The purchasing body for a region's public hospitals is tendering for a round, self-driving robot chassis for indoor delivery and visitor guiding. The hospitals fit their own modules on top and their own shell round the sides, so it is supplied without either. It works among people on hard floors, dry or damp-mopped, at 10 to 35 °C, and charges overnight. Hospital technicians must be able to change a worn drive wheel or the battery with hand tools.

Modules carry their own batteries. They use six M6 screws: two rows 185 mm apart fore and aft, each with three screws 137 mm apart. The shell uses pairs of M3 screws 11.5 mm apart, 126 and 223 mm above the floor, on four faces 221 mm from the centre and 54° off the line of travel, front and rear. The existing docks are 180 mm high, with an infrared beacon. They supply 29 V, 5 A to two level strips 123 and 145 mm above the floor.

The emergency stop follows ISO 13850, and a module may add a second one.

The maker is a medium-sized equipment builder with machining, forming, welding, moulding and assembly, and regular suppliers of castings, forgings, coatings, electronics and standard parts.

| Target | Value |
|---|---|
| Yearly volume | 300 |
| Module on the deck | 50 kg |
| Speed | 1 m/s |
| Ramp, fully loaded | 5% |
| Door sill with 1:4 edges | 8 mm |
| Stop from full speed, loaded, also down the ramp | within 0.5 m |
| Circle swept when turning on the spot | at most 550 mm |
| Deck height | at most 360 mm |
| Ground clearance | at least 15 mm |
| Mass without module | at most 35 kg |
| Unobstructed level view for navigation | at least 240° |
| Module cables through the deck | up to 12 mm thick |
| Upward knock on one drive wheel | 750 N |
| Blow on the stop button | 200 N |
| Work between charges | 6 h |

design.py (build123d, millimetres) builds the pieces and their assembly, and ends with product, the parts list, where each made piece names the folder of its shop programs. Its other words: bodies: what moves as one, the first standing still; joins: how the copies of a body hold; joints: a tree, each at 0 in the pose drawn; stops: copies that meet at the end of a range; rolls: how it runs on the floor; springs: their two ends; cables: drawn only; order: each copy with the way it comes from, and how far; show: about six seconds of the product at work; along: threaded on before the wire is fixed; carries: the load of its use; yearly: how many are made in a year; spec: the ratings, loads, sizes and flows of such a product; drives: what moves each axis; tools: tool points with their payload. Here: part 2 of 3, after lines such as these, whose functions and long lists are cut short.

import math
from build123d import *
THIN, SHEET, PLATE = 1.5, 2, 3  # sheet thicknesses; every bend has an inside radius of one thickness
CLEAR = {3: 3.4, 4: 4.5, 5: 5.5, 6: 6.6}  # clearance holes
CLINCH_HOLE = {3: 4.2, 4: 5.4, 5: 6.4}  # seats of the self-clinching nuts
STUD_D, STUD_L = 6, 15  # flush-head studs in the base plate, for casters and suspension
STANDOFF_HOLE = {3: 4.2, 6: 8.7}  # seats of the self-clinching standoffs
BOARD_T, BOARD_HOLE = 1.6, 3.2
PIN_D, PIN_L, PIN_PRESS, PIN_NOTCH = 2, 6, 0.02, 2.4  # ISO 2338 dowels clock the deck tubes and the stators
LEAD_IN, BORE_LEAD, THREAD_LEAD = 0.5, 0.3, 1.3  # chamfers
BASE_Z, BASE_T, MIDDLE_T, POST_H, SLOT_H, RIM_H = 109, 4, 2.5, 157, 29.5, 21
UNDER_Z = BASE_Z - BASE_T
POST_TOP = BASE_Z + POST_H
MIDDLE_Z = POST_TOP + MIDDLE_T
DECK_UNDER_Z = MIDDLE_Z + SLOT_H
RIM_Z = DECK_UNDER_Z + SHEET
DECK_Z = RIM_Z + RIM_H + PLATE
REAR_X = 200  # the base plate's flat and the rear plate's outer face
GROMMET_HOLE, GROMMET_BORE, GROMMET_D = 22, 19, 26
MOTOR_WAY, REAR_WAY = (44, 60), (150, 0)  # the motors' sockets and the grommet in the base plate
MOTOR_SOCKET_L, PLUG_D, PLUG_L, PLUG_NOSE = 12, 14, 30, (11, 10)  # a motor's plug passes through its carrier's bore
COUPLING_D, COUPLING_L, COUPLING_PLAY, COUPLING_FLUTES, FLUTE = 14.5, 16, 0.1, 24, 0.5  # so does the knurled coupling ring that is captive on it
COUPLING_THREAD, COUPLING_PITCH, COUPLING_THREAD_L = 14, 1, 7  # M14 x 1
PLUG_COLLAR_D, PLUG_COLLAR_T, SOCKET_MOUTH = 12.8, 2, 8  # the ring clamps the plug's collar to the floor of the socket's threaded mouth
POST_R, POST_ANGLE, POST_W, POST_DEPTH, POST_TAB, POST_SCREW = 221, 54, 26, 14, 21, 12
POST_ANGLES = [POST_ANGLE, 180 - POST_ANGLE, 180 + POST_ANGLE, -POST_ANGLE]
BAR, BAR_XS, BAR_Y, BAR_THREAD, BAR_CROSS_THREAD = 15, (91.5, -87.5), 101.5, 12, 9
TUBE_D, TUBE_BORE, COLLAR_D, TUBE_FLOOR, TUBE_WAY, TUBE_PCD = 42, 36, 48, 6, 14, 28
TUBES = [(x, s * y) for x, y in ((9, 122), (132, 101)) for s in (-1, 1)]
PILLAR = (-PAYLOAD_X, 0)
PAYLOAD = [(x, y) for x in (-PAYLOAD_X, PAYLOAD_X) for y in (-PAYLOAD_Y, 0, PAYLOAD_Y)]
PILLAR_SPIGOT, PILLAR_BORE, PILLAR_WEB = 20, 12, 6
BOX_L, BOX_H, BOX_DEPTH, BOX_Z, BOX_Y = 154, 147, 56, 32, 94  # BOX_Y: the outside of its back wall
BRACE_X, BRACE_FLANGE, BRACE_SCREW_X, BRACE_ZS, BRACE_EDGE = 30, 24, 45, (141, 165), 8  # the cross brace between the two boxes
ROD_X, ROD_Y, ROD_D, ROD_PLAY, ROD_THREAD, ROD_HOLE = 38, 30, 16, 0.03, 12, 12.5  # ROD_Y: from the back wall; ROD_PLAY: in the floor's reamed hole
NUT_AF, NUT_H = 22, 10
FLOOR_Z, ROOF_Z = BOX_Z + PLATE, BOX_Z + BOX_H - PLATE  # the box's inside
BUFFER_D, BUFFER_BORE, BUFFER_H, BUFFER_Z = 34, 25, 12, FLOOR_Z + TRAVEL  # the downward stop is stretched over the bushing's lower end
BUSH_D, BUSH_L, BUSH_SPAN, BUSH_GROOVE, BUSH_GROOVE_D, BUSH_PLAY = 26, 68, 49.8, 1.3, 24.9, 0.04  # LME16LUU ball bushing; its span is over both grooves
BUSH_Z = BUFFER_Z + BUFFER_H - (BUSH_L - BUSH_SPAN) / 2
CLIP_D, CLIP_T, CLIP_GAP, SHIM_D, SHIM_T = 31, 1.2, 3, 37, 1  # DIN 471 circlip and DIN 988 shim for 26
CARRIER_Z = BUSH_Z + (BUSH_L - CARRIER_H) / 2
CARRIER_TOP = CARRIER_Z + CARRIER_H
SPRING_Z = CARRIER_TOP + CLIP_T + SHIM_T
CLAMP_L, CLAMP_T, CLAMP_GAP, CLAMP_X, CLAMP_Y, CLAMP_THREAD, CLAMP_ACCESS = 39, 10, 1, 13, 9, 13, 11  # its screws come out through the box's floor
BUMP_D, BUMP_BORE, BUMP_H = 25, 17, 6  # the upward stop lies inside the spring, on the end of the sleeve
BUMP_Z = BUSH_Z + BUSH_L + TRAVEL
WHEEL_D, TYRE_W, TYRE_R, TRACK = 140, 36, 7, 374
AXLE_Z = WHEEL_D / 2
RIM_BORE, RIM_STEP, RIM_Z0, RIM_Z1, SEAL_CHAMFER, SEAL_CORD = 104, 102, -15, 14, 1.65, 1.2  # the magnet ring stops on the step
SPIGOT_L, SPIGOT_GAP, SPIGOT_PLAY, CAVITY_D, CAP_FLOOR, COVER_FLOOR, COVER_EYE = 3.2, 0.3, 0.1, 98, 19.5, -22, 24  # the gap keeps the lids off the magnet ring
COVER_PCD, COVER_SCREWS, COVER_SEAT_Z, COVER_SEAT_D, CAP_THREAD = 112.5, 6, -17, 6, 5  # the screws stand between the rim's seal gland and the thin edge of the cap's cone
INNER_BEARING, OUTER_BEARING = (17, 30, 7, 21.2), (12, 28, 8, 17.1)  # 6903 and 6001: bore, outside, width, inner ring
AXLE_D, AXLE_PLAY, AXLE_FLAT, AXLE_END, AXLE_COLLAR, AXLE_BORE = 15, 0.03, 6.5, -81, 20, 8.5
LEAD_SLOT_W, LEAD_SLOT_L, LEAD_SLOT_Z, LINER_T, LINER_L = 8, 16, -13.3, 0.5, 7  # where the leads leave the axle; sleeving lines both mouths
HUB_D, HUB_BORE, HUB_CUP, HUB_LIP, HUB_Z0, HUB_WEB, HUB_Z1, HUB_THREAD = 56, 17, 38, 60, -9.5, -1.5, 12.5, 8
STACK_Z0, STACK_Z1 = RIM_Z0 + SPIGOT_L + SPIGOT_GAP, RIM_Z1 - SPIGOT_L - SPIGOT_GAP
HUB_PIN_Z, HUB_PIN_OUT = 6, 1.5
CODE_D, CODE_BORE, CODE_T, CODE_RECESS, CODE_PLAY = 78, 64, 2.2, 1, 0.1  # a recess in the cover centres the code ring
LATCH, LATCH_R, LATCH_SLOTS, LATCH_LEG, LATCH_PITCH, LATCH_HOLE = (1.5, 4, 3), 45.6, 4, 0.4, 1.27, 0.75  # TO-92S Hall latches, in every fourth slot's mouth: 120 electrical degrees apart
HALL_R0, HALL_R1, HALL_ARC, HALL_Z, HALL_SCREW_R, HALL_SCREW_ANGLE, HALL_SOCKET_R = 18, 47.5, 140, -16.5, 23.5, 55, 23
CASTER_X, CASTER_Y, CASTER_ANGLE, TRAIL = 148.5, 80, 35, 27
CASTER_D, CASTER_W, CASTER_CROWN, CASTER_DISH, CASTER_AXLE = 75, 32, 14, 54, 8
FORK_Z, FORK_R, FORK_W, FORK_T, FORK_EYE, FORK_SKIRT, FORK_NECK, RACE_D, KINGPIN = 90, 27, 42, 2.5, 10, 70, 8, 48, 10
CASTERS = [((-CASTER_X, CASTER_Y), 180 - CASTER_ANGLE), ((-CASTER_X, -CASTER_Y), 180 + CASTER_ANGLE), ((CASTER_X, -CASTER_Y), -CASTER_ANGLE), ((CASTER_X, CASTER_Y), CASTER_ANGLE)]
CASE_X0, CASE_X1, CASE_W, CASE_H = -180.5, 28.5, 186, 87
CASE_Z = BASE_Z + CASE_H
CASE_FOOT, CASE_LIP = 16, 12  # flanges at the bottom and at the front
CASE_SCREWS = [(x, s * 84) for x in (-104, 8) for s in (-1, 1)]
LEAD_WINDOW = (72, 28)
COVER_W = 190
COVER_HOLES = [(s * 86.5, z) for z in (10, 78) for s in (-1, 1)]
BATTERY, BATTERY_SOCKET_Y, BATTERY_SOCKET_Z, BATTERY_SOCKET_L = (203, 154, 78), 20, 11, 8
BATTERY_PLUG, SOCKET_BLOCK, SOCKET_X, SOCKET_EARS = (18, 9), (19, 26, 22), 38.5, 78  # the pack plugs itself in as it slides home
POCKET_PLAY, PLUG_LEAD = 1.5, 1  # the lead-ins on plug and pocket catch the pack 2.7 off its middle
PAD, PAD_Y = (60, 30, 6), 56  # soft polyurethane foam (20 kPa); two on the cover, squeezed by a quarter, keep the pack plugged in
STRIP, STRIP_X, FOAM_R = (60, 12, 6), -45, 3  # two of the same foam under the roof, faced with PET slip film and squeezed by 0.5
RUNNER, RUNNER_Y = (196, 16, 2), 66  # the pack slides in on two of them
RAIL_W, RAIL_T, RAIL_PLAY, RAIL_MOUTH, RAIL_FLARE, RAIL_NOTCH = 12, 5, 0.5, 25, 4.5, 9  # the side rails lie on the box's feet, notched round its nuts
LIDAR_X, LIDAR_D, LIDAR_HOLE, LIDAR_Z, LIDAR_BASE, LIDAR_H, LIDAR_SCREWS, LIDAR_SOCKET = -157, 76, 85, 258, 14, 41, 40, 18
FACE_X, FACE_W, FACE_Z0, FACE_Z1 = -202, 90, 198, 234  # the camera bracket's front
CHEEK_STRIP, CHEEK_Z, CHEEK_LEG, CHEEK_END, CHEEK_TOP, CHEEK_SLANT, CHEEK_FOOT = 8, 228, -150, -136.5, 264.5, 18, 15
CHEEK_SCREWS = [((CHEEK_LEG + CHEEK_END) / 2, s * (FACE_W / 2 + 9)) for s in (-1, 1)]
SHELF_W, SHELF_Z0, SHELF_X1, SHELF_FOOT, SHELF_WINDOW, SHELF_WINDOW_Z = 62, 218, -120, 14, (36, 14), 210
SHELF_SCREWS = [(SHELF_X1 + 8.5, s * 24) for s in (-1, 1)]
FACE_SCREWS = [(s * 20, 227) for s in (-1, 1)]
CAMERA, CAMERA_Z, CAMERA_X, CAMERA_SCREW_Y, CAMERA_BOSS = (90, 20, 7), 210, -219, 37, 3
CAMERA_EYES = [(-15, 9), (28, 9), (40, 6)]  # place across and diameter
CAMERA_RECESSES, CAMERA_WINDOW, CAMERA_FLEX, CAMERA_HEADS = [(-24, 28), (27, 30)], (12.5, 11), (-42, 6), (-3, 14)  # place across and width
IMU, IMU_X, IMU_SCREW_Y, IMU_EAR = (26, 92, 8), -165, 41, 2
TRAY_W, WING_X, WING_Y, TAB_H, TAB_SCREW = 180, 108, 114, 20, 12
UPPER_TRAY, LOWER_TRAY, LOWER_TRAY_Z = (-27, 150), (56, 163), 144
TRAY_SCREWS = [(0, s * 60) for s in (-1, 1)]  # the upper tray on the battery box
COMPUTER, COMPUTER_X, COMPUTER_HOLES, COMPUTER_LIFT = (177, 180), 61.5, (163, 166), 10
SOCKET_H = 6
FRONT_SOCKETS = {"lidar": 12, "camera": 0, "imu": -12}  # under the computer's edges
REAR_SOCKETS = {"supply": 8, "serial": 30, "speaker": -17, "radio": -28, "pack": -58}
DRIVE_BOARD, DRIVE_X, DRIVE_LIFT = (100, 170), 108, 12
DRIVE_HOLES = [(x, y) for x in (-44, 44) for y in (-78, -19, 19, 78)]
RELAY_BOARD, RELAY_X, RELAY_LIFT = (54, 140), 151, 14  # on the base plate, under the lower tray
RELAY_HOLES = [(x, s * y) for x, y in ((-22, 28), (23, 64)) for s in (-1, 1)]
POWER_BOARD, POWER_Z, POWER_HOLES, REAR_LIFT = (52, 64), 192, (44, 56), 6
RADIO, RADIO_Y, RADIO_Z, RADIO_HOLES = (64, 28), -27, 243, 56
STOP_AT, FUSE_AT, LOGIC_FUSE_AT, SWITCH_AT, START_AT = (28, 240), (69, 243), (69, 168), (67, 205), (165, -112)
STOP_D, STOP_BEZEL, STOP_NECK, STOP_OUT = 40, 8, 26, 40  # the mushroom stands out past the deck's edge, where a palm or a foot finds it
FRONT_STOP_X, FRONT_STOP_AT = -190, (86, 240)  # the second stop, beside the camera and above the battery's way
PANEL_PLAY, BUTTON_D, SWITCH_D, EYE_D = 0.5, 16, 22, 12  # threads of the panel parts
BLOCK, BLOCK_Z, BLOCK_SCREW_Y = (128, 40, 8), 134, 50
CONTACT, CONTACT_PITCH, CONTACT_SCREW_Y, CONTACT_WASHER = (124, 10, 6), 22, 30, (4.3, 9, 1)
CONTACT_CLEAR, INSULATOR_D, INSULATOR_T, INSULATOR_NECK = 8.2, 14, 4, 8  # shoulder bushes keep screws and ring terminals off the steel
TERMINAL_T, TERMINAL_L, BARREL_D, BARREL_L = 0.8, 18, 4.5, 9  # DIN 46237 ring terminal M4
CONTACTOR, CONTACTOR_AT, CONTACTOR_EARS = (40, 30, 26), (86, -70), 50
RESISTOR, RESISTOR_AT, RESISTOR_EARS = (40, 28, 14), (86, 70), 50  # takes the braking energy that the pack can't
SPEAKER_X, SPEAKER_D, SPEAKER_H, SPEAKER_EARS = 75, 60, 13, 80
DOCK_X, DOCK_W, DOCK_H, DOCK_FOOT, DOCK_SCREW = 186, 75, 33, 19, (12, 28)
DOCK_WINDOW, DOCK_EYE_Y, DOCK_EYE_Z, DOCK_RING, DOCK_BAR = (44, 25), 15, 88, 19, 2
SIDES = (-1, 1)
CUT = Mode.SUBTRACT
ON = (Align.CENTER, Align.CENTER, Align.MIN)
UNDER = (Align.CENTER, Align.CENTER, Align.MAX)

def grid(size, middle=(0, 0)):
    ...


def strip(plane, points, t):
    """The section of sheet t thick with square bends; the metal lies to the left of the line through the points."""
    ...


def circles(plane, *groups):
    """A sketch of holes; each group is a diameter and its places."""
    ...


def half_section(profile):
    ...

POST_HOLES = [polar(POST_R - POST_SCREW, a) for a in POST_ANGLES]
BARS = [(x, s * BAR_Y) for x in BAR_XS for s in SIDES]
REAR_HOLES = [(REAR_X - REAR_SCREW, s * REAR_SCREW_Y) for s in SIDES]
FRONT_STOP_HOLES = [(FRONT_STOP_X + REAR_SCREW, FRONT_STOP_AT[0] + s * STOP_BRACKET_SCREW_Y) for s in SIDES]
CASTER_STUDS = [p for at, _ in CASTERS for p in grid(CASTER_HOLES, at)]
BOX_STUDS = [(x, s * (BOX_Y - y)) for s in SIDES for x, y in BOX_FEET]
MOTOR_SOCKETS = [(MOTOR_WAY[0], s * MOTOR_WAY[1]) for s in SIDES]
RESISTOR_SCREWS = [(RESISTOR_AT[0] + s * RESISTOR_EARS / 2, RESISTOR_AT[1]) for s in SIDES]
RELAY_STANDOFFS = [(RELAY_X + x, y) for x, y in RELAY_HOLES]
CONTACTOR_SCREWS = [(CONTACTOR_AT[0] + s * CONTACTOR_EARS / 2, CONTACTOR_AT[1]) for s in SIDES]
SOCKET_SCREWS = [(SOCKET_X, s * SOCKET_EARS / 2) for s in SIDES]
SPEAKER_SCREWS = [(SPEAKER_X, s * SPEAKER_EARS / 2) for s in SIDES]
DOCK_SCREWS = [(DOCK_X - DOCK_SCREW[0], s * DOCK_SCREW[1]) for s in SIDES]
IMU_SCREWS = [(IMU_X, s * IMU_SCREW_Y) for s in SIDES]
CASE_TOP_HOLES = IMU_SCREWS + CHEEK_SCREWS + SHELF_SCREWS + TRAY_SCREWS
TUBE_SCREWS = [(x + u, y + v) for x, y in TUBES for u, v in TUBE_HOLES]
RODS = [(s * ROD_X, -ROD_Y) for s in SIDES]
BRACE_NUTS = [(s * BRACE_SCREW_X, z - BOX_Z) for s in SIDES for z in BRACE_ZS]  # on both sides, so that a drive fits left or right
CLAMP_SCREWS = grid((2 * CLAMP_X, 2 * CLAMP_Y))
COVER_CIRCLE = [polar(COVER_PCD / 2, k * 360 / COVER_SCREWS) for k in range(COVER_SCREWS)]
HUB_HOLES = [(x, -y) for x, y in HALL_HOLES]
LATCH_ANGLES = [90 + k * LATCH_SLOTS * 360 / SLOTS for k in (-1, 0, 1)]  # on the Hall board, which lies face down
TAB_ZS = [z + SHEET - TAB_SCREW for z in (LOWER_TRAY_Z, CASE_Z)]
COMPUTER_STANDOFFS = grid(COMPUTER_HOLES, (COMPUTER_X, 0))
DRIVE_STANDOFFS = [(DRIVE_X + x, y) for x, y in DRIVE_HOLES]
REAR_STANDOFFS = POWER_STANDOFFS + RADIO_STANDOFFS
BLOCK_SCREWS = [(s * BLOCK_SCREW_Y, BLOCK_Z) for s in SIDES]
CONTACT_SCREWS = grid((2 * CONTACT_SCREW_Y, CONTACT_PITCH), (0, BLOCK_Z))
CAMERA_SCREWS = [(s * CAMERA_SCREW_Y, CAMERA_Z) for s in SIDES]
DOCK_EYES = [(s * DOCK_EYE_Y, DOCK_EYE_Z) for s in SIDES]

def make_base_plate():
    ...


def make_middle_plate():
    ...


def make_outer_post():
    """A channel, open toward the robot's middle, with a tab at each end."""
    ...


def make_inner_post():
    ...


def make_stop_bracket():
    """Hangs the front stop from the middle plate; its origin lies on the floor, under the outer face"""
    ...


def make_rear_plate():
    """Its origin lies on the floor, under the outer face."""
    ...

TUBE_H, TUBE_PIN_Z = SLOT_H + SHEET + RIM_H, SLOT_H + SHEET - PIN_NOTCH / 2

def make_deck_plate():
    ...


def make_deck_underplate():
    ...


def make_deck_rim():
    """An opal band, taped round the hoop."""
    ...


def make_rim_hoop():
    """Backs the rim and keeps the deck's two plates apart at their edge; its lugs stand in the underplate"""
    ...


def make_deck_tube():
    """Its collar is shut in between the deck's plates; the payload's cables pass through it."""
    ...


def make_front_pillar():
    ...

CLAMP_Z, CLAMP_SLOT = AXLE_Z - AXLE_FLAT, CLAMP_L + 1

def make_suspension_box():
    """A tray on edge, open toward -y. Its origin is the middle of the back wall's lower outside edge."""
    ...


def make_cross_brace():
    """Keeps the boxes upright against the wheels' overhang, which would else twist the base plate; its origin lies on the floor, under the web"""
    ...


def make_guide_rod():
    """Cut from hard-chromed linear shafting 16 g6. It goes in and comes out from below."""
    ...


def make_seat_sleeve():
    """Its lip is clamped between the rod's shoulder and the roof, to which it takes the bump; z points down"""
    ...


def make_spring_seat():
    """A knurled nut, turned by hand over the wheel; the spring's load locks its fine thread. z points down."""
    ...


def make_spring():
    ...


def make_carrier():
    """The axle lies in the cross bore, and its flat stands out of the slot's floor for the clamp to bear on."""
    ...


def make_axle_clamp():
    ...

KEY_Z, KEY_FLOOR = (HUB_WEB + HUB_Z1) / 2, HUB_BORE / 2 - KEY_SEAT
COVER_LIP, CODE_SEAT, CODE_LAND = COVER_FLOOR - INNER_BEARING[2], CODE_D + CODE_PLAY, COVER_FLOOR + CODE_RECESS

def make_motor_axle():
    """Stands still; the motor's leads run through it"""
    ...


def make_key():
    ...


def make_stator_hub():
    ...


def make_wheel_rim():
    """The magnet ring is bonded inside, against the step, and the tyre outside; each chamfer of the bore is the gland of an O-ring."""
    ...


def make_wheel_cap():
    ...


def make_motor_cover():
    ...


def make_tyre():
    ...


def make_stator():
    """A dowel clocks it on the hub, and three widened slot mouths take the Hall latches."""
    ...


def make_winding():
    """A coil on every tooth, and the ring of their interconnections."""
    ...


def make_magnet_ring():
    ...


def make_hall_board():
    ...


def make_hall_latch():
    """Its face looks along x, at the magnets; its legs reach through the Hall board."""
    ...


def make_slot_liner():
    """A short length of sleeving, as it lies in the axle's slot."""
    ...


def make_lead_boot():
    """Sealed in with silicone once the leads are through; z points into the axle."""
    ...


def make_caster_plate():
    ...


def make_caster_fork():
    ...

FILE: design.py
def make_caster_wheel():
    with BuildPart() as wheel:
        Cylinder(CASTER_D / 2, CASTER_W)
        fillet(wheel.edges().filter_by(GeomType.CIRCLE), CASTER_CROWN)
        for s in SIDES:
            revolve(half_section([(0, s * CASTER_W / 2), (CASTER_DISH + 4, s * CASTER_W / 2), (CASTER_DISH - 4, s * (CASTER_W / 2 - 4)), (0, s * (CASTER_W / 2 - 4))]), mode=CUT)
        Cylinder(FORK_EYE, FORK_W - 2 * FORK_T - 0.2)
        Hole(CASTER_AXLE / 2 + 0.05)
    return wheel.part


# ---- Battery box
def make_battery_box():
    """A hood with inward feet, closed at the rear; its origin lies on the base plate, at the robot's middle."""
    half, bend = CASE_W / 2, 2 * THIN
    with BuildPart() as box:
        hood = [(half - CASE_FOOT, 0), (half, 0), (half, CASE_H), (-half, CASE_H), (-half, 0), (CASE_FOOT - half, 0)]
        extrude(strip(Plane.YZ.offset(CASE_X0 + bend), hood, THIN), amount=CASE_X1 - CASE_X0 - 2 * bend)
        extrude(strip(Plane.XZ, [(CASE_X1, THIN + 0.5), (CASE_X1, CASE_H), (CASE_X0, CASE_H)], THIN), amount=half - bend, both=True)
        for lip in ([(CASE_X1, half), (CASE_X0, half), (CASE_X0, half - CASE_LIP)], [(CASE_X0, CASE_LIP - half), (CASE_X0, -half), (CASE_X1, -half)]):
            extrude(strip(Plane.XY.offset(bend), lip, THIN), amount=CASE_H - 2 * bend)
        with Locations((CASE_X1, 0, 0)):
            Box(2 * THIN, *LEAD_WINDOW, align=ON, mode=CUT)
        extrude(circles(Plane.XY, (CLINCH_HOLE[4], CASE_SCREWS)), amount=THIN, mode=CUT)
        extrude(circles(Plane.XY.offset(CASE_H), (CLINCH_HOLE[3], CASE_TOP_HOLES)), amount=-THIN, mode=CUT)
        extrude(circles(Plane.YZ.offset(CASE_X0), (CLINCH_HOLE[3], COVER_HOLES)), amount=THIN, mode=CUT)
    return box.part


def make_battery_cover():
    with BuildPart() as cover:
        with BuildSketch():
            RectangleRounded(COVER_W, CASE_H, THIN, align=(Align.CENTER, Align.MIN))
            with Locations(*COVER_HOLES):
                Circle(CLEAR[3] / 2, mode=CUT)
        extrude(amount=THIN)
    return cover.part


def foam(length, width, thickness):
    with BuildPart() as pad:
        with BuildSketch():
            RectangleRounded(length, width, FOAM_R)
        extrude(amount=thickness)
    return pad.part


def make_battery_pad():
    return foam(*PAD)


def make_battery_strip():
    return foam(*STRIP)


def make_battery_rail():
    """Flared at the mouth, where it begins behind the box's lip; its origin lies under the robot's middle"""
    x0, x1, face = CASE_X0 + 2 * THIN + 1, CASE_X1 - 2 * THIN, BATTERY[1] / 2 + RAIL_PLAY
    with BuildPart() as rail:
        with BuildSketch():
            Polygon((x0, face + RAIL_FLARE), (x0 + RAIL_MOUTH, face), (x1, face), (x1, face + RAIL_W), (x0, face + RAIL_W), align=None)
            with Locations(*[(x, y) for x, y in CASE_SCREWS if y > 0]):
                Circle(RAIL_NOTCH / 2, mode=CUT)
                Rectangle(RAIL_NOTCH, RAIL_W, align=(Align.CENTER, Align.MIN), mode=CUT)
        extrude(amount=RAIL_T)
    return rail.part


def make_battery_runner():
    with BuildPart() as runner:
        with BuildSketch():
            SlotOverall(*RUNNER[:2])
        extrude(amount=RUNNER[2])
    return runner.part


def make_battery():
    """Its origin is the middle of its lower rear edge; the two plugs are the outlet and the charging inlet, and a strap in the middle of its front pulls it out"""
    with BuildPart() as pack:
        Box(*BATTERY, align=(Align.MAX, Align.CENTER, Align.MIN))
        fillet(pack.edges().group_by(Axis.Z)[-1], 4)
        with Locations((-BATTERY[0], 0, BATTERY[2] / 2)):
            Box(4, 60, 20)
        with BuildSketch(Plane.YZ):
            with Locations(*[(s * BATTERY_SOCKET_Y, BATTERY_SOCKET_Z) for s in SIDES]):
                Trapezoid(*BATTERY_PLUG, 80)
        extrude(amount=BATTERY_SOCKET_L)
        chamfer(pack.edges().group_by(Axis.X)[-1], PLUG_LEAD)
    return pack.part


def make_battery_socket():
    """A drawer connector with floating contacts, behind the box's window"""
    with BuildPart() as socket:
        with BuildSketch():
            SlotCenterToCenter(SOCKET_EARS, 12, rotation=90)
            with Locations(*[(0, y) for _, y in SOCKET_SCREWS]):
                Circle(CLEAR[4] / 2, mode=CUT)
        extrude(amount=PLATE)
        with Locations(*[(0, s * BATTERY_SOCKET_Y) for s in SIDES]):
            Box(*SOCKET_BLOCK, align=ON)
        with BuildSketch(Plane.YZ.offset(BATTERY_X + BATTERY_SOCKET_L - SOCKET_X)):
            with Locations(*[(s * BATTERY_SOCKET_Y, RUNNER[2] + BATTERY_SOCKET_Z) for s in SIDES]):
                Trapezoid(*[size + POCKET_PLAY for size in BATTERY_PLUG], 80)
        extrude(amount=-BATTERY_SOCKET_L, mode=CUT)
        chamfer([edge for face in socket.faces().group_by(Axis.X)[0] for wire in face.inner_wires() for edge in wire.edges()], PLUG_LEAD)
    return socket.part


# ---- Front sensors; the brackets' origin is the robot's
def make_camera_bracket():
    half, bend = FACE_W / 2, 2 * THIN
    with BuildPart() as bracket:
        extrude(strip(Plane.XY.offset(FACE_Z0), [(FACE_X + CHEEK_STRIP, half), (FACE_X, half), (FACE_X, -half), (FACE_X + CHEEK_STRIP, -half)], THIN), amount=FACE_Z1 - FACE_Z0)
        with BuildSketch(Plane.XZ.offset(half - THIN), Plane.XZ.offset(-half)):
            front = FACE_X + bend
            Polygon((front, CHEEK_Z), (CHEEK_END, CHEEK_Z), (CHEEK_END, CHEEK_TOP), (front + CHEEK_SLANT - bend, CHEEK_TOP), (front, CHEEK_TOP - CHEEK_SLANT), align=None)
        extrude(amount=THIN)
        for leg in ([(half, CHEEK_Z), (half, CASE_Z + THIN), (half + CHEEK_FOOT, CASE_Z + THIN)][::-1], [(-half, CHEEK_Z), (-half, CASE_Z + THIN), (-half - CHEEK_FOOT, CASE_Z + THIN)]):
            extrude(strip(Plane.YZ.offset(CHEEK_LEG), leg, THIN), amount=CHEEK_END - CHEEK_LEG)
        extrude(circles(Plane.XY.offset(CASE_Z), (CLEAR[3], CHEEK_SCREWS)), amount=THIN, mode=CUT)
        extrude(circles(Plane.YZ.offset(FACE_X), (CLEAR[3], FACE_SCREWS + CAMERA_SCREWS), (12, [(0, CAMERA_Z)])), amount=THIN, mode=CUT)
        extrude(circles(Plane.XZ, (CLEAR[3], [(CHEEK_SCREWS[0][0], z) for z in (CHEEK_Z + 5, CHEEK_Z - 20)])), amount=half, both=True, mode=CUT)  # for cable ties
    return bracket.part


def make_lidar_shelf():
    with BuildPart() as shelf:
        outside = [(SHELF_X1 + SHELF_FOOT, CASE_Z + THIN), (SHELF_X1, CASE_Z + THIN), (SHELF_X1, LIDAR_Z), (FACE_X + THIN, LIDAR_Z), (FACE_X + THIN, SHELF_Z0)]
        extrude(strip(Plane.XZ, outside, THIN), amount=SHELF_W / 2, both=True)
        extrude(circles(Plane.XY.offset(CASE_Z), (CLEAR[3], SHELF_SCREWS)), amount=THIN, mode=CUT)
        extrude(circles(Plane.XY.offset(LIDAR_Z), (CLEAR[3], grid((LIDAR_SCREWS, LIDAR_SCREWS), (LIDAR_X, 0))), (14, [(LIDAR_X + LIDAR_SOCKET, 0)])), amount=-THIN, mode=CUT)
        extrude(circles(Plane.YZ.offset(FACE_X + THIN), (CLINCH_HOLE[3], FACE_SCREWS)), amount=THIN, mode=CUT)
        with BuildSketch(Plane.YZ.offset(SHELF_X1)):
            with Locations((0, SHELF_WINDOW_Z)):
                RectangleRounded(*SHELF_WINDOW, 4)  # the sensors' cable way
        extrude(amount=-THIN, mode=CUT)
    return shelf.part


def make_lidar_base():
    with BuildPart() as base:
        revolve(half_section([(0, 0), (LIDAR_D, 0, 1), (LIDAR_D, LIDAR_BASE), (20, LIDAR_BASE), (20, LIDAR_BASE + 10), (0, LIDAR_BASE + 10)]))
        extrude(circles(Plane.XY, (3, grid((LIDAR_SCREWS, LIDAR_SCREWS)))), amount=6, mode=CUT)
        with Locations((LIDAR_SOCKET, 0)):
            Box(5, 10, 5, align=UNDER)
    return base.part


def make_lidar_head():
    with BuildPart() as head:
        revolve(half_section([(20.1, 0.05), (LIDAR_D, 0.05), (LIDAR_D, LIDAR_H - LIDAR_BASE, 1.5), (0, LIDAR_H - LIDAR_BASE), (0, 10.5), (20.1, 10.5)]))
        extrude(circles(Plane.YZ.offset(LIDAR_D / 2), (9, [(s * 10, 12) for s in SIDES])), amount=-6, mode=CUT)  # laser and receiver
    return head.part


def make_camera_bar():
    """The module's metal bar with its lenses; z points forward from its back."""
    with BuildPart() as bar:
        with BuildSketch():
            RectangleRounded(*CAMERA[:2], 2)
        extrude(amount=CAMERA[2])
        with BuildSketch(Plane.XY.offset(CAMERA[2])):
            for x, width in CAMERA_RECESSES:
                with Locations((x, 0)):
                    RectangleRounded(width, CAMERA[1] - 4, 2)
        extrude(amount=-2.5, mode=CUT)
        with BuildSketch():
            with Locations((CAMERA_WINDOW[0], 0)):
                RectangleRounded(CAMERA_WINDOW[1], CAMERA[1] - 6, 1)
        extrude(amount=CAMERA[2], mode=CUT)
        for x, d in CAMERA_EYES:
            extrude(circles(Plane.XY, (d, [(x, 0)])), amount=CAMERA[2])
            extrude(circles(Plane.XY.offset(CAMERA[2]), (d - 3, [(x, 0)])), amount=-1, mode=CUT)
        extrude(circles(Plane.XY, (6, [(s * CAMERA_SCREW_Y, 0) for s in SIDES])), amount=CAMERA_X + CAMERA[2] - FACE_X + CAMERA_BOSS + BOARD_T)
    return bar.part


def make_camera_board():
    """z points forward from the bracket's face."""
    with BuildPart() as board:
        with Locations((0, 0, CAMERA_BOSS)):
            Box(CAMERA[0] - 6, CAMERA[1], BOARD_T, align=ON)
            Box(9, 4, CAMERA_BOSS + THIN, align=UNDER)
        screws = [(s * CAMERA_SCREW_Y, 0) for s in SIDES]
        extrude(circles(Plane.XY, (6, screws)), amount=CAMERA_BOSS)
        extrude(circles(Plane.XY, (3, screws)), amount=CAMERA_BOSS + BOARD_T, mode=CUT)
    return board.part


def make_camera_lens():
    with BuildPart() as lens:
        Cylinder((CAMERA_EYES[0][1] - 3) / 2, 1, align=ON)
    return lens.part


def make_camera_flex():
    """The flexible circuit's plug, on the bar's end."""
    with BuildPart() as flex:
        Box(CAMERA_FLEX[1], CAMERA[1] / 2, 1, align=ON)
    return flex.part


def make_camera_head():
    """The head of one of the module's own screws."""
    with BuildPart() as head:
        Cylinder(1.8, 1, align=ON)
        fillet(head.edges().sort_by(Axis.Z)[-1], 0.5)
        with Locations((0, 0, 1)):
            Box(2, 0.4, 0.6, align=UNDER, mode=CUT)
            Box(0.4, 2, 0.6, align=UNDER, mode=CUT)
    return head.part


def make_imu():
    with BuildPart() as imu:
        Box(IMU[0], IMU[1], IMU_EAR, align=ON)
        Box(IMU[0], 2 * IMU_SCREW_Y - 8, IMU[2], align=ON)
        chamfer(imu.faces().sort_by(Axis.Z)[-1].edges(), 1)
        extrude(circles(Plane.XY, (CLEAR[3], [(0, y) for _, y in IMU_SCREWS])), amount=IMU_EAR, mode=CUT)
    return imu.part


# ---- Trays and boards
def tray(x0, x1, *holes):
    """A shelf with two wings, whose tabs are screwed to the backs of the rear inner posts."""
    post = BAR_XS[0] + BAR / 2
    with BuildPart() as shelf:
        with BuildSketch():
            edge = [(x1, TRAY_W / 2), (WING_X, WING_Y), (post + 2 * SHEET, WING_Y), (post + 2 * SHEET, TRAY_W / 2), (x0, TRAY_W / 2)]
            Polygon(*edge, *[(x, -y) for x, y in edge[::-1]], align=None)
        extrude(amount=SHEET)
        for y in (WING_Y, BAR / 2 - BAR_Y):
            extrude(strip(Plane.XZ.offset(-y), [(WING_X, SHEET), (post, SHEET), (post, SHEET - TAB_H)], SHEET), amount=WING_Y - BAR_Y + BAR / 2)
        extrude(circles(Plane.YZ.offset(post), (CLEAR[4], [(s * BAR_Y, SHEET - TAB_SCREW) for s in SIDES])), amount=SHEET, mode=CUT)
        extrude(circles(Plane.XY, *holes), amount=SHEET, mode=CUT)
    return shelf.part


def make_upper_tray():
    return tray(*UPPER_TRAY, (STANDOFF_HOLE[3], COMPUTER_STANDOFFS), (CLEAR[3], TRAY_SCREWS))


def make_lower_tray():
    return tray(*LOWER_TRAY, (STANDOFF_HOLE[3], DRIVE_STANDOFFS))


def bare_board(size, holes):
    with BuildPart() as board:
        Box(*size, BOARD_T, align=ON)
        extrude(circles(Plane.XY, (BOARD_HOLE, holes)), amount=BOARD_T, mode=CUT)
    return board.part


def make_drive_board():
    return bare_board(DRIVE_BOARD, DRIVE_HOLES)


def make_power_board():
    return bare_board(POWER_BOARD, grid(POWER_HOLES))


def make_relay_board():
    return bare_board(RELAY_BOARD, RELAY_HOLES)


def make_board_guard():
    with BuildPart() as guard:
        with BuildSketch():
            RectangleRounded(*POWER_BOARD, PLATE)
            with Locations(*grid(POWER_HOLES)):
                Circle(CLEAR[3] / 2, mode=CUT)
        extrude(amount=THIN)
    return guard.part


def make_computer():
    """Its sockets and its processor are underneath, where the tray takes the heat."""
    with BuildPart() as computer:
        add(bare_board(COMPUTER, grid(COMPUTER_HOLES)))
        with Locations((20, 0)):
            Box(60, 60, COMPUTER_LIFT - SHEET, align=UNDER)
        for s, sockets in ((-1, FRONT_SOCKETS), (1, REAR_SOCKETS)):
            with Locations(*[(s * (COMPUTER[0] / 2 - 5), y) for y in sockets.values()]):
                Box(10, 9, SOCKET_H, align=UNDER)
        with Locations((30, COMPUTER[1] / 2 - 6, BOARD_T)):
            Box(12, BOARD_T, 22, align=ON)  # the storage card
    return computer.part


def make_radio():
    with BuildPart() as radio:
        add(bare_board(RADIO, [(s * RADIO_HOLES / 2, 0) for s in SIDES]))
        with Locations((8, 0, BOARD_T)):
            Box(18, 14, 2.5, align=ON)
        with Locations((-10, -4, BOARD_T)):
            Box(9, 5, SOCKET_H, align=ON)
    return radio.part


# ---- Charging, docking and switchgear
def make_contact_block():
    with BuildPart() as block:
        with BuildSketch():
            RectangleRounded(*BLOCK[:2], PLATE)
        extrude(amount=BLOCK[2])
        extrude(circles(Plane.XY, (CLEAR[4], [(y, z - BLOCK_Z) for y, z in CONTACT_SCREWS]), (4, [(y, 0) for y, _ in BLOCK_SCREWS])), amount=BLOCK[2], mode=CUT)
    return block.part


def make_charging_contact():
    with BuildPart() as contact:
        Box(*CONTACT, align=ON)
        with Locations(*[(s * CONTACT_SCREW_Y, 0) for s in SIDES]):
            Hole(2)
    return contact.part


def make_insulator():
    with BuildPart() as bush:
        bore = CONTACT_WASHER[0]
        revolve(half_section([(bore, -SHEET), (INSULATOR_NECK, -SHEET, BORE_LEAD), (INSULATOR_NECK, 0), (INSULATOR_D, 0), (INSULATOR_D, INSULATOR_T), (bore, INSULATOR_T)]))
    return bush.part


def make_ring_terminal():
    """Its insulated barrel points along -x."""
    with BuildPart() as terminal:
        with BuildSketch():
            Circle(INSULATOR_NECK / 2)
            Rectangle(TERMINAL_L - BARREL_L / 2, BARREL_D - 1, align=(Align.MAX, Align.CENTER))
            Circle(CONTACT_WASHER[0] / 2, mode=CUT)
        extrude(amount=TERMINAL_T)
        extrude(circles(Plane.YZ.offset(-TERMINAL_L), (BARREL_D, [(0, BARREL_D / 2 - TERMINAL_T / 2)])), amount=BARREL_L)
    return terminal.part


def make_dock_bracket():
    """Two rings and a cross of thin bars stand in its window; its origin lies on the floor, under its face."""
    low = UNDER_Z - DOCK_H
    with BuildPart() as bracket:
        extrude(strip(Plane.XZ, [(0, low), (0, UNDER_Z), (-DOCK_FOOT, UNDER_Z)], SHEET), amount=DOCK_W / 2, both=True)
        with BuildSketch(Plane.YZ):
            with Locations((0, low + DOCK_BAR)):
                Rectangle(*DOCK_WINDOW, align=(Align.CENTER, Align.MIN))
            with Locations((0, DOCK_EYE_Z)):
                Rectangle(DOCK_BAR, DOCK_H, mode=CUT)
                Rectangle(DOCK_W, DOCK_BAR, mode=CUT)
            with Locations(*DOCK_EYES):
                Circle(DOCK_RING / 2, mode=CUT)
                Circle((EYE_D + PANEL_PLAY) / 2)
        extrude(amount=-SHEET, mode=CUT)
        extrude(circles(Plane.XY.offset(UNDER_Z), (CLEAR[4], [(x - DOCK_X, y) for x, y in DOCK_SCREWS])), amount=-SHEET, mode=CUT)
    return bracket.part


def panel_part(thread, length, bezel, height, *head):
    """A round part for a panel hole; z points out of the panel's face."""
    with BuildPart() as part:
        revolve(half_section([(0, -length), (thread, -length, LEAD_IN), (thread, 0), (bezel, 0), (bezel, height, LEAD_IN), *head, (0, head[-1][1] if head else height)]))
    return part.part


DOCK_EYE_L, STOP_L, FUSE_L, LOGIC_FUSE_L, SWITCH_L, START_L = 14, 44, 38, 24, 28, 24  # behind the panel


def make_dock_receiver():
    return panel_part(EYE_D, DOCK_EYE_L, 16, 2, (10, 2), (8, 4))


def make_stop_switch():
    return panel_part(SWITCH_D, STOP_L, 29, STOP_BEZEL)


def make_stop_knob():
    with BuildPart() as knob:
        revolve(half_section([(0, STOP_BEZEL), (SWITCH_D, STOP_BEZEL), (SWITCH_D, STOP_NECK), (STOP_D, STOP_NECK, 1), (STOP_D, STOP_OUT), (0, STOP_OUT)]))
        fillet(knob.faces().sort_by(Axis.Z)[-1].edges(), 6)
    return knob.part


def make_fuse_holder():
    return panel_part(BUTTON_D, FUSE_L, 20, 3, (14, 3), (14, 10, 1))


def make_logic_fuse():
    return panel_part(EYE_D, LOGIC_FUSE_L, 15, 2, (11, 2), (11, 8, 1))


def make_motor_socket():
    with BuildPart() as socket:
        add(panel_part(BUTTON_D, MOTOR_SOCKET_L, 20, PLATE + SOCKET_MOUTH))
        with Locations((0, 0, PLATE)):
            Hole(PLUG_NOSE[0] / 2, PLUG_NOSE[1] + 0.5)
        with Locations((0, 0, PLATE + SOCKET_MOUTH)):
            CounterSinkHole(COUPLING_THREAD / 2, COUPLING_THREAD / 2 + BORE_LEAD, SOCKET_MOUTH, 90)
    return socket.part

def make_motor_plug():
    """A hard contact carrier with a keyed, sealed nose and a collar; its tail is moulded onto the motor's leads, takes their pull and keeps the coupling ring on."""
    (d, length), tail = PLUG_NOSE, PLUG_COLLAR_T + COUPLING_L + COUPLING_PLAY
    with BuildPart() as plug:
        revolve(half_section([(0, -length), (d, -length, LEAD_IN), (d, 0), (PLUG_COLLAR_D, 0), (PLUG_COLLAR_D, PLUG_COLLAR_T), (d, PLUG_COLLAR_T),
                              (d, tail), (PLUG_D, tail), (AXLE_BORE, PLUG_L), (0, PLUG_L)]))
    return plug.part


def make_coupling_ring():
    """Turns on the motor's plug and is screwed into the socket by hand; the ratchet that keeps it from shaking loose is inside the unit."""
    bore = PLUG_NOSE[0] + COUPLING_PLAY
    with BuildPart() as ring:
        revolve(half_section([(bore, 0), (COUPLING_THREAD, 0, LEAD_IN), (COUPLING_THREAD, COUPLING_THREAD_L), (COUPLING_D, COUPLING_THREAD_L), (COUPLING_D, COUPLING_L, LEAD_IN), (bore, COUPLING_L)]))
        with BuildSketch(Plane.XY.offset(COUPLING_THREAD_L)):
            with PolarLocations(COUPLING_D / 2, COUPLING_FLUTES):
                Rectangle(FLUTE, FLUTE, rotation=45)
        extrude(amount=COUPLING_L - COUPLING_THREAD_L, mode=CUT)
    return ring.part


def make_main_switch():
    return panel_part(SWITCH_D, SWITCH_L, 25, 3, (18, 3), (18, 5, LEAD_IN))


def make_start_button():
    return panel_part(BUTTON_D, START_L, 22, 5, (15, 5), (15, 7, LEAD_IN))


def make_contactor():
    with BuildPart() as contactor:
        Box(*CONTACTOR, align=ON)
        fillet(contactor.edges().filter_by(Axis.Z), 2)
        with BuildSketch():
            SlotCenterToCenter(CONTACTOR_EARS, 12)
            with Locations(*[(s * CONTACTOR_EARS / 2, 0) for s in SIDES]):
                Circle(CLEAR[4] / 2, mode=CUT)
        extrude(amount=PLATE)
        with Locations(*[(x, CONTACTOR[1] / 2, 18) for x in (-12, 0, 12)]):
            Box(7, 10, 5)  # shrouded tabs: out, in, coil
    return contactor.part


def make_brake_resistor():
    with BuildPart() as resistor:
        Box(*RESISTOR, align=ON)
        chamfer(resistor.edges().filter_by(Axis.X).group_by(Axis.Z)[-1], 2)
        with BuildSketch():
            SlotCenterToCenter(RESISTOR_EARS, 12)
            with Locations(*[(s * RESISTOR_EARS / 2, 0) for s in SIDES]):
                Circle(CLEAR[4] / 2, mode=CUT)
        extrude(amount=PLATE)
    return resistor.part


def make_speaker():
    """A sealed voice speaker; z points down from its flange."""
    with BuildPart() as speaker:
        with BuildSketch(Plane.XZ):
            with BuildLine():
                Polyline((0, SPEAKER_H), (0, 0), (SPEAKER_D / 2, 0), (SPEAKER_D / 2, 5))
                TangentArc((0, SPEAKER_H), (SPEAKER_D / 2, 5), tangent=(1, 0))
            make_face()
        revolve()
        with BuildSketch():
            SlotCenterToCenter(SPEAKER_EARS, 12, rotation=90)
            with Locations(*[(0, y) for _, y in SPEAKER_SCREWS]):
                Circle(CLEAR[4] / 2, mode=CUT)
        extrude(amount=PLATE)
    return speaker.part


# ---- Standard parts
def make_screw(d, length, cap=False):
    """ISO 7380 button head, or ISO 4762 cap head."""
    key = ({3: 2.5, 6: 5} if cap else {3: 2, 4: 2.5, 5: 3, 6: 4})[d]
    head, high = ({3: 5.5, 6: 10}[d], d) if cap else ({3: 5.7, 4: 7.6, 5: 9.5, 6: 10.5}[d], 0.55 * d)
    with BuildPart() as screw:
        with BuildSketch(Plane.XZ):
            with BuildLine():
                rim, top = (head / 2, (0.9 if cap else 0.15) * high), ((0.45 if cap else 0.21) * head + 0.1 * (not cap), high)
                Polyline(top, (0, high), (0, -length), (0.38 * d, -length), (d / 2, 0.12 * d - length), (d / 2, 0), (head / 2, 0), rim)
                RadiusArc(top, rim, head * 0.7)
            make_face()
        revolve()
        with BuildSketch(Plane.XY.offset(high)):
            RegularPolygon(key / 2, 6, major_radius=False)
        extrude(amount=-0.55 * high, mode=CUT)
    return screw.part


def make_nut(d, across_flats, height):
    with BuildPart() as nut:
        with BuildSketch():
            RegularPolygon(across_flats / 2, 6, major_radius=False)
        extrude(amount=height)
        corner, bevel = across_flats / math.cos(math.pi / 6) + 0.1, min(0.055 * across_flats, height / 4)
        revolve(half_section([(d, 0), (across_flats - 1, 0), (corner, bevel), (corner, height - bevel), (across_flats - 1, height), (d, height)]), mode=Mode.INTERSECT)
    return nut.part


def make_lock_nut():
    """ISO 7040 M6, with its nylon collar."""
    with BuildPart() as nut:
        add(make_nut(STUD_D, 10, 5.2))
        revolve(half_section([(STUD_D, 5.2), (9.4, 5.2), (9.4, 7, 0.7), (STUD_D, 7)]))
    return nut.part


def make_ring(bore, outside, height):
    """Spacers, sleeves, buffers, standoffs and bearing rings."""
    with BuildPart() as ring:
        Cylinder(outside / 2, height, align=ON)
        Hole(bore / 2)
    return ring.part


def make_clinch_nut(d):
    body, high = {3: (6.3, 1.5), 4: (7.9, 2), 5: (8.7, 2)}[d]
    with BuildPart() as nut:
        revolve(half_section([(d, -0.9), (CLINCH_HOLE[d], -0.9), (CLINCH_HOLE[d], 0), (body, 0), (body, high), (d, high)]))
    return nut.part


def make_stud():
    with BuildPart() as stud:
        revolve(half_section([(0, 0), (STUD_D, 0), (STUD_D, STUD_L, 0.6), (0, STUD_L)]))
    return stud.part


def make_o_ring(bore):
    with BuildPart() as ring:
        Torus((bore + SEAL_CORD) / 2, SEAL_CORD / 2)
    return ring.part


def make_pin():
    with BuildPart() as pin:
        revolve(half_section([(0, 0), (PIN_D, 0, 0.2), (PIN_D, PIN_L, 0.2), (0, PIN_L)]))
    return pin.part


def make_ball_bushing():
    with BuildPart() as bushing:
        revolve(half_section([(ROD_D + BUSH_PLAY, 0, LEAD_IN), (BUSH_D, 0, LEAD_IN), (BUSH_D, BUSH_L, LEAD_IN), (ROD_D + BUSH_PLAY, BUSH_L, LEAD_IN)]))
        for z in ((BUSH_L - BUSH_SPAN) / 2, (BUSH_L + BUSH_SPAN) / 2 - BUSH_GROOVE):
            revolve(half_section([(BUSH_GROOVE_D, z), (BUSH_D, z), (BUSH_D, z + BUSH_GROOVE), (BUSH_GROOVE_D, z + BUSH_GROOVE)]), mode=CUT)
    return bushing.part


def make_circlip():
    """Without its lugs"""
    with BuildPart() as clip:
        add(make_ring(BUSH_GROOVE_D, CLIP_D, CLIP_T))
        Box(CLIP_GAP, CLIP_D, CLIP_T, align=(Align.CENTER, Align.MIN, Align.MIN), mode=CUT)
    return clip.part


def make_grommet():
    with BuildPart() as grommet:
        revolve(half_section([(GROMMET_BORE, -2), (GROMMET_HOLE - 1, -2), (GROMMET_HOLE + 1, 0), (GROMMET_HOLE, 0), (GROMMET_HOLE, BASE_T), (GROMMET_D, BASE_T), (GROMMET_D, BASE_T + 1.5, 1), (GROMMET_BORE, BASE_T + 1.5, LEAD_IN)]))
    return grommet.part


# ---- Places in the robot
UP, DOWN, FORWARD, BACK, LEFT, RIGHT = (0, 0, 1), (0, 0, -1), (-1, 0, 0), (1, 0, 0), (0, -1, 0), (0, 1, 0)
FLIP = Rot(180, 0, 0)


def level(places, z, turn=Location()):
    return [Pos(x, y, z) * turn for x, y in places]


def facing(way, x, places):
    """At places (y, z) on an upright wall at x, with the piece's z along way and its y up."""
    return [Plane((x, y, z), (0, way[0], 0), way).location for y, z in places]


def each(frames, places):
    return [frame * place for frame in frames for place in places]


HANDS = [Rot(0, 0, 0), Rot(0, 0, 180)]  # left, right
BOXES = each(HANDS, [Pos(0, -BOX_Y, BOX_Z)])
CARRIERS = each(HANDS, [Pos(0, -BOX_Y - ROD_Y, 0)])
GUIDES = each(CARRIERS, [Pos(x, 0, 0) for x, _ in RODS])
MOTORS = each(HANDS, [Pos(0, -TRACK / 2, AXLE_Z) * Rot(90, 0, 0)])
POSTS = [Rot(0, 0, a) * Pos(POST_R, 0, BASE_Z) for a in POST_ANGLES]
FORKS = [Pos(*at) * Rot(0, 0, angle) for at, angle in CASTERS]
BATTERY_X, BATTERY_Z = CASE_X1 - THIN, BASE_Z + RUNNER[2]
COMPUTER_Z, DRIVE_Z, RELAY_Z = CASE_Z + COMPUTER_LIFT, LOWER_TRAY_Z + DRIVE_LIFT, UNDER_Z + RELAY_LIFT
REAR_INSIDE = REAR_X - SHEET
REAR_BOARDS_X = REAR_INSIDE + REAR_LIFT + BOARD_T
TOP_FLANGE = POST_TOP - SHEET
TERMINAL_SEAT, WIRED, UNWIRED = REAR_INSIDE - INSULATOR_T, CONTACT_SCREWS[:2], CONTACT_SCREWS[2:]  # the charging leads come to the left screws
WASHERS = facing(FORWARD, TERMINAL_SEAT - TERMINAL_T, WIRED) + facing(FORWARD, TERMINAL_SEAT, UNWIRED)
STOP_PLACES = facing(BACK, REAR_X, [STOP_AT]) + facing(FORWARD, FRONT_STOP_X, [FRONT_STOP_AT])


def up(z):
    return [Pos(0, 0, z)]


if __name__ == "__main__":
    m3x5, m3x6, m4x8, m4x10, m5x10, m6x12 = (make_screw(*size) for size in ((3, 5), (3, 6), (4, 8), (4, 10), (5, 10), (6, 12)))
    m3_clinch, m4_clinch, m5_clinch = (make_clinch_nut(d) for d in (3, 4, 5))
    m6x20, m6_lock = make_screw(6, 20, cap=True), make_lock_nut()

    def copies(piece, places):
        return [place * piece for place in places]

    assembly = Compound(children=[
        Pos(0, 0, UNDER_Z) * make_base_plate(),  # Base plate-1
        Pos(*REAR_WAY, UNDER_Z) * make_grommet(),  # Grommet-1
        *copies(make_motor_socket(), level(MOTOR_SOCKETS, UNDER_Z, FLIP)),  # Motor socket
        *copies(make_motor_plug(), level(MOTOR_SOCKETS, UNDER_Z - PLATE, FLIP)),  # Motor plug
        *copies(make_coupling_ring(), level(MOTOR_SOCKETS, UNDER_Z - PLATE - PLUG_COLLAR_T, FLIP)),  # Coupling ring
        *copies(make_stud(), level(CASTER_STUDS + BOX_STUDS, BASE_Z, FLIP)),  # Base stud
        *copies(m4_clinch, level(CONTACTOR_SCREWS + RESISTOR_SCREWS + SOCKET_SCREWS, UNDER_Z, FLIP) + level(SPEAKER_SCREWS + DOCK_SCREWS, BASE_Z)),  # Base nut
        *copies(make_outer_post(), POSTS),  # Outer post
        *copies(m5_clinch, level(POST_HOLES + REAR_HOLES, BASE_Z + SHEET) + level(POST_HOLES + REAR_HOLES, TOP_FLANGE, FLIP)),  # Frame nut
        *copies(m5x10, level(POST_HOLES + REAR_HOLES, UNDER_Z, FLIP) + level(POST_HOLES + REAR_HOLES, MIDDLE_Z)),  # Frame screw
        *copies(make_inner_post(), level(BARS, BASE_Z)),  # Inner post
        *copies(m6x12, level(BARS, UNDER_Z, FLIP) + level(BARS, MIDDLE_Z)),  # Post screw
        Pos(REAR_X, 0, 0) * make_rear_plate(),  # Rear plate-1
        Pos(0, 0, POST_TOP) * make_middle_plate(),  # Middle plate-1
        Pos(FRONT_STOP_X, FRONT_STOP_AT[0], 0) * make_stop_bracket(),  # Stop bracket-1
        *copies(m5_clinch, level(FRONT_STOP_HOLES, POST_TOP - PLATE, FLIP)),  # Stop bracket nut
        *copies(m5x10, level(FRONT_STOP_HOLES, MIDDLE_Z)),  # Stop bracket screw
        Pos(0, 0, DECK_Z - PLATE) * make_deck_plate(),  # Deck plate-1
        Pos(0, 0, DECK_UNDER_Z) * make_deck_underplate(),  # Deck underplate-1
        Pos(0, 0, RIM_Z) * make_deck_rim(),  # Deck rim-1
        Pos(0, 0, RIM_Z) * make_rim_hoop(),  # Rim hoop-1
        *copies(make_deck_tube(), level(TUBES, MIDDLE_Z)),  # Deck tube
        *copies(make_pin(), level([(x, y + TUBE_BORE / 2) for x, y in TUBES], MIDDLE_Z + TUBE_PIN_Z, Rot(-90, 0, 0))),  # Tube pin
        *copies(m4_clinch, level(TUBE_SCREWS, POST_TOP, FLIP)),  # Tube nut
        *copies(make_screw(4, 12), level(TUBE_SCREWS, MIDDLE_Z + TUBE_FLOOR)),  # Tube screw
        Pos(*PILLAR, MIDDLE_Z) * make_front_pillar(),  # Front pillar-1
        *copies(make_ring(6, STANDOFF_HOLE[6], RIM_H + PLATE), level(PAYLOAD, DECK_Z, FLIP)),  # Payload standoff
        *copies(m6x12, level([p for p in PAYLOAD if p != PILLAR], DECK_UNDER_Z, FLIP)),  # Deck screw
        Pos(*PILLAR, DECK_UNDER_Z - PILLAR_WEB) * FLIP * m6x20,  # Pillar screw-1
        *copies(make_suspension_box(), BOXES),  # Suspension box
        *copies(m6_lock, level(BOX_STUDS, UNDER_Z - PLATE, FLIP)),  # Box nut
        *copies(m5_clinch, each(BOXES, [Pos(x, -PLATE, z) * Rot(90, 0, 0) for x, z in BRACE_NUTS])),  # Brace nut
        Pos(BRACE_X, 0, 0) * make_cross_brace(),  # Cross brace-1
        *copies(m5x10, [Pos(BRACE_SCREW_X, s * (BOX_Y - PLATE), z) * Rot(90 * s, 0, 0) for s in SIDES for z in BRACE_ZS]),  # Brace screw
        *copies(make_guide_rod(), each(GUIDES, up(BOX_Z))),  # Guide rod
        *copies(make_nut(ROD_THREAD, NUT_AF, NUT_H), each(GUIDES, [Pos(0, 0, BOX_Z) * FLIP, Pos(0, 0, BOX_Z + BOX_H)])),  # Rod nut
        *copies(make_spring(), each(GUIDES, up(SPRING_Z))),  # Spring
        *copies(make_seat_sleeve(), each(GUIDES, [Pos(0, 0, ROOF_Z) * FLIP])),  # Seat sleeve
        *copies(make_spring_seat(), each(GUIDES, [Pos(0, 0, ROOF_Z) * FLIP])),  # Spring seat
        *copies(make_ring(BUMP_BORE, BUMP_D, BUMP_H), each(GUIDES, up(BUMP_Z))),  # Bump buffer
        *copies(make_carrier(), each(CARRIERS, up(CARRIER_Z))),  # Carrier
        *copies(make_ball_bushing(), each(GUIDES, up(BUSH_Z))),  # Guide bush
        *copies(make_circlip(), each(GUIDES, up(CARRIER_Z - CLIP_T) + up(CARRIER_TOP))),  # Circlip
        *copies(make_ring(BUSH_D + 0.1, SHIM_D, SHIM_T), each(GUIDES, up(CARRIER_TOP + CLIP_T))),  # Spring shim
        *copies(make_ring(BUFFER_BORE, BUFFER_D, BUFFER_H), each(GUIDES, up(BUFFER_Z))),  # Rebound buffer
        *copies(make_axle_clamp(), each(CARRIERS, up(CLAMP_Z - CLAMP_T))),  # Axle clamp
        *copies(m6x20, each(CARRIERS, level(CLAMP_SCREWS, CLAMP_Z - CLAMP_T, FLIP))),  # Clamp screw
        *copies(make_motor_axle(), MOTORS),  # Motor axle
        *copies(make_key(), each(MOTORS, [Pos(0, -KEY_FLOOR, KEY_Z) * Rot(90, 0, 0)])),  # Hub key
        *copies(make_stator_hub(), MOTORS),  # Stator hub
        *copies(make_pin(), each(MOTORS, [Pos(0, HUB_D / 2 + HUB_PIN_OUT, HUB_PIN_Z) * Rot(90, 0, 0)])),  # Stator pin
        *copies(make_slot_liner(), each(MOTORS, [Pos(0, s * AXLE_BORE / 2, LEAD_SLOT_Z) * Rot(-90 * s, 0, 0) for s in SIDES])),  # Slot liner
        *copies(make_lead_boot(), each(MOTORS, up(AXLE_END))),  # Lead boot
        *copies(make_stator(), each(MOTORS, up(STACK_Z0))),  # Stator
        *copies(make_winding(), each(MOTORS, up(STACK_Z0))),  # Winding
        *copies(make_hall_board(), each(MOTORS, [Pos(0, 0, HALL_Z) * FLIP])),  # Hall board
        *copies(make_hall_latch(), each(MOTORS, [Rot(0, 0, -angle) * Pos(LATCH_R, 0, STACK_Z0) for angle in LATCH_ANGLES])),  # Hall latch
        *copies(make_ring(BOARD_HOLE, 6, HUB_Z0 - HALL_Z), each(MOTORS, level(HUB_HOLES, HALL_Z))),  # Hall spacer
        *copies(make_screw(3, 14), each(MOTORS, level(HUB_HOLES, HALL_Z - BOARD_T, FLIP))),  # Hall screw
        *copies(make_ring(INNER_BEARING[0], INNER_BEARING[3], INNER_BEARING[2]), each(MOTORS, up(COVER_LIP))),  # Cover bearing inner ring
        *copies(make_ring(INNER_BEARING[3] + 0.1, *INNER_BEARING[1:3]), each(MOTORS, up(COVER_LIP))),  # Cover bearing outer ring
        *copies(make_ring(OUTER_BEARING[0], OUTER_BEARING[3], OUTER_BEARING[2]), each(MOTORS, up(CAP_FLOOR))),  # Cap bearing inner ring
        *copies(make_ring(OUTER_BEARING[3] + 0.1, *OUTER_BEARING[1:3]), each(MOTORS, up(CAP_FLOOR))),  # Cap bearing outer ring
        *copies(make_wheel_rim(), MOTORS),  # Wheel rim
        *copies(make_magnet_ring(), each(MOTORS, up(STACK_Z0))),  # Magnet ring
        *copies(make_tyre(), MOTORS),  # Tyre
        *copies(make_wheel_cap(), MOTORS),  # Wheel cap
        *copies(make_motor_cover(), MOTORS),  # Motor cover
        *copies(make_ring(CODE_BORE, CODE_D, CODE_T), each(MOTORS, up(COVER_FLOOR))),  # Code ring
        *copies(make_o_ring(RIM_BORE), each(MOTORS, up(RIM_Z0 + 0.5))),  # Motor seal
        *copies(make_o_ring(RIM_STEP), each(MOTORS, up(RIM_Z1 - 0.5))),  # Cap seal
        *copies(make_screw(3, 35, cap=True), each(MOTORS, level(COVER_CIRCLE, COVER_SEAT_Z, FLIP))),  # Motor screw
        *copies(make_caster_plate(), [Pos(*at) for at, _ in CASTERS]),  # Caster plate
        *copies(make_caster_fork(), FORKS),  # Caster fork
        *copies(make_caster_wheel(), each(FORKS, [Pos(TRAIL, 0, CASTER_D / 2) * Rot(90, 0, 0)])),  # Caster wheel
        *copies(m6_lock, level(CASTER_STUDS, UNDER_Z - PLATE, FLIP)),  # Caster nut
        Pos(0, 0, BASE_Z) * make_battery_box(),  # Battery box-1
        *copies(m4_clinch, level(CASE_SCREWS, BASE_Z + THIN)),  # Battery box nut
        *copies(m3_clinch, level(CASE_TOP_HOLES, CASE_Z - THIN, FLIP)),  # Top nut
        *copies(m3_clinch, facing(BACK, CASE_X0 + THIN, [(y, BASE_Z + z) for y, z in COVER_HOLES])),  # Cover nut
        *copies(m4x8, level(CASE_SCREWS, UNDER_Z, FLIP)),  # Battery box screw
        *copies(make_battery_runner(), level([(BATTERY_X - BATTERY[0] / 2, s * RUNNER_Y) for s in SIDES], BASE_Z)),  # Battery runner
        Pos(BATTERY_X, 0, BATTERY_Z) * make_battery(),  # Battery-1
        Pos(SOCKET_X, 0, BASE_Z) * make_battery_socket(),  # Battery socket-1
        *copies(m4x10, level(SOCKET_SCREWS, BASE_Z + PLATE)),  # Socket screw
        *copies(make_battery_rail(), [Pos(0, 0, BASE_Z + THIN + RAIL_T) * FLIP, Pos(0, 0, BASE_Z + THIN)]),  # Battery rail
        *copies(make_battery_strip(), level([(STRIP_X, s * PAD_Y) for s in SIDES], CASE_Z - THIN, FLIP)),  # Battery strip
        *copies(make_battery_pad(), each(facing(BACK, CASE_X0, [(s * PAD_Y, BATTERY_Z + BATTERY[2] / 2) for s in SIDES]), [Rot(0, 0, 90)])),  # Battery pad
        *copies(make_battery_cover(), facing(FORWARD, CASE_X0, [(0, BASE_Z)])),  # Battery cover
        *copies(m3x5, facing(FORWARD, CASE_X0 - THIN, [(y, BASE_Z + z) for y, z in COVER_HOLES])),  # Cover screw
        Pos(IMU_X, 0, CASE_Z) * make_imu(),  # Inertial sensor-1
        Location() * make_camera_bracket(),  # Camera bracket-1
        Location() * make_lidar_shelf(),  # Lidar shelf-1
        *copies(m3_clinch, facing(BACK, FACE_X + 2 * THIN, FACE_SCREWS)),  # Shelf nut
        *copies(m3x5, level(IMU_SCREWS, CASE_Z + IMU_EAR) + level(CHEEK_SCREWS + SHELF_SCREWS, CASE_Z + THIN) + level(TRAY_SCREWS, CASE_Z + SHEET)),  # Top screw
        *copies(m3x5, facing(FORWARD, FACE_X, FACE_SCREWS)),  # Shelf screw
        Pos(LIDAR_X, 0, LIDAR_Z) * make_lidar_base(),  # Lidar base-1
        Pos(LIDAR_X, 0, LIDAR_Z + LIDAR_BASE) * make_lidar_head(),  # Lidar head-1
        *copies(m3x6, level(grid((LIDAR_SCREWS, LIDAR_SCREWS), (LIDAR_X, 0)), LIDAR_Z - THIN, FLIP)),  # Lidar screw
        *copies(make_camera_bar(), facing(FORWARD, CAMERA_X + CAMERA[2], [(0, CAMERA_Z)])),  # Camera bar
        *copies(make_camera_board(), facing(FORWARD, FACE_X, [(0, CAMERA_Z)])),  # Camera board
        *copies(make_camera_lens(), facing(FORWARD, CAMERA_X + 1, [(-x, CAMERA_Z) for x, d in CAMERA_EYES[:2]])),  # Camera lens
        *copies(make_camera_flex(), facing(FORWARD, CAMERA_X, [(-CAMERA_FLEX[0], CAMERA_Z)])),  # Camera flex
        *copies(make_camera_head(), facing(FORWARD, CAMERA_X, grid(2 * CAMERA_HEADS[1:], (-CAMERA_HEADS[0], CAMERA_Z)))),  # Camera head
        *copies(m3x5, facing(BACK, FACE_X + THIN, CAMERA_SCREWS)),  # Camera screw
        Pos(0, 0, LOWER_TRAY_Z) * make_lower_tray(),  # Lower tray-1
        Pos(0, 0, CASE_Z) * make_upper_tray(),  # Upper tray-1
        *copies(m4x8, facing(BACK, BAR_XS[0] + BAR / 2 + SHEET, [(s * BAR_Y, z) for z in TAB_ZS for s in SIDES])),  # Tray screw
        *copies(make_ring(3, STANDOFF_HOLE[3], DRIVE_LIFT), level(DRIVE_STANDOFFS, LOWER_TRAY_Z)),  # Drive standoff
        Pos(DRIVE_X, 0, DRIVE_Z) * make_drive_board(),  # Drive board-1
        *copies(m3x6, level(DRIVE_STANDOFFS, DRIVE_Z + BOARD_T)),  # Drive board screw
        *copies(make_ring(3, STANDOFF_HOLE[3], RELAY_LIFT), level(RELAY_STANDOFFS, UNDER_Z)),  # Relay standoff
        Pos(RELAY_X, 0, RELAY_Z) * make_relay_board(),  # Relay board-1
        *copies(m3x6, level(RELAY_STANDOFFS, RELAY_Z + BOARD_T)),  # Relay board screw
        *copies(make_ring(3, STANDOFF_HOLE[3], COMPUTER_LIFT), level(COMPUTER_STANDOFFS, CASE_Z)),  # Computer standoff
        Pos(COMPUTER_X, 0, COMPUTER_Z) * make_computer(),  # Computer-1
        *copies(m3x6, level(COMPUTER_STANDOFFS, COMPUTER_Z + BOARD_T)),  # Computer screw
        *copies(make_ring(3, STANDOFF_HOLE[3], REAR_LIFT), facing(BACK, REAR_INSIDE, REAR_STANDOFFS)),  # Rear standoff
        *copies(make_power_board(), facing(FORWARD, REAR_BOARDS_X, [(0, POWER_Z)])),  # Power board
        *copies(make_radio(), facing(FORWARD, REAR_BOARDS_X, [(RADIO_Y, RADIO_Z)])),  # Radio
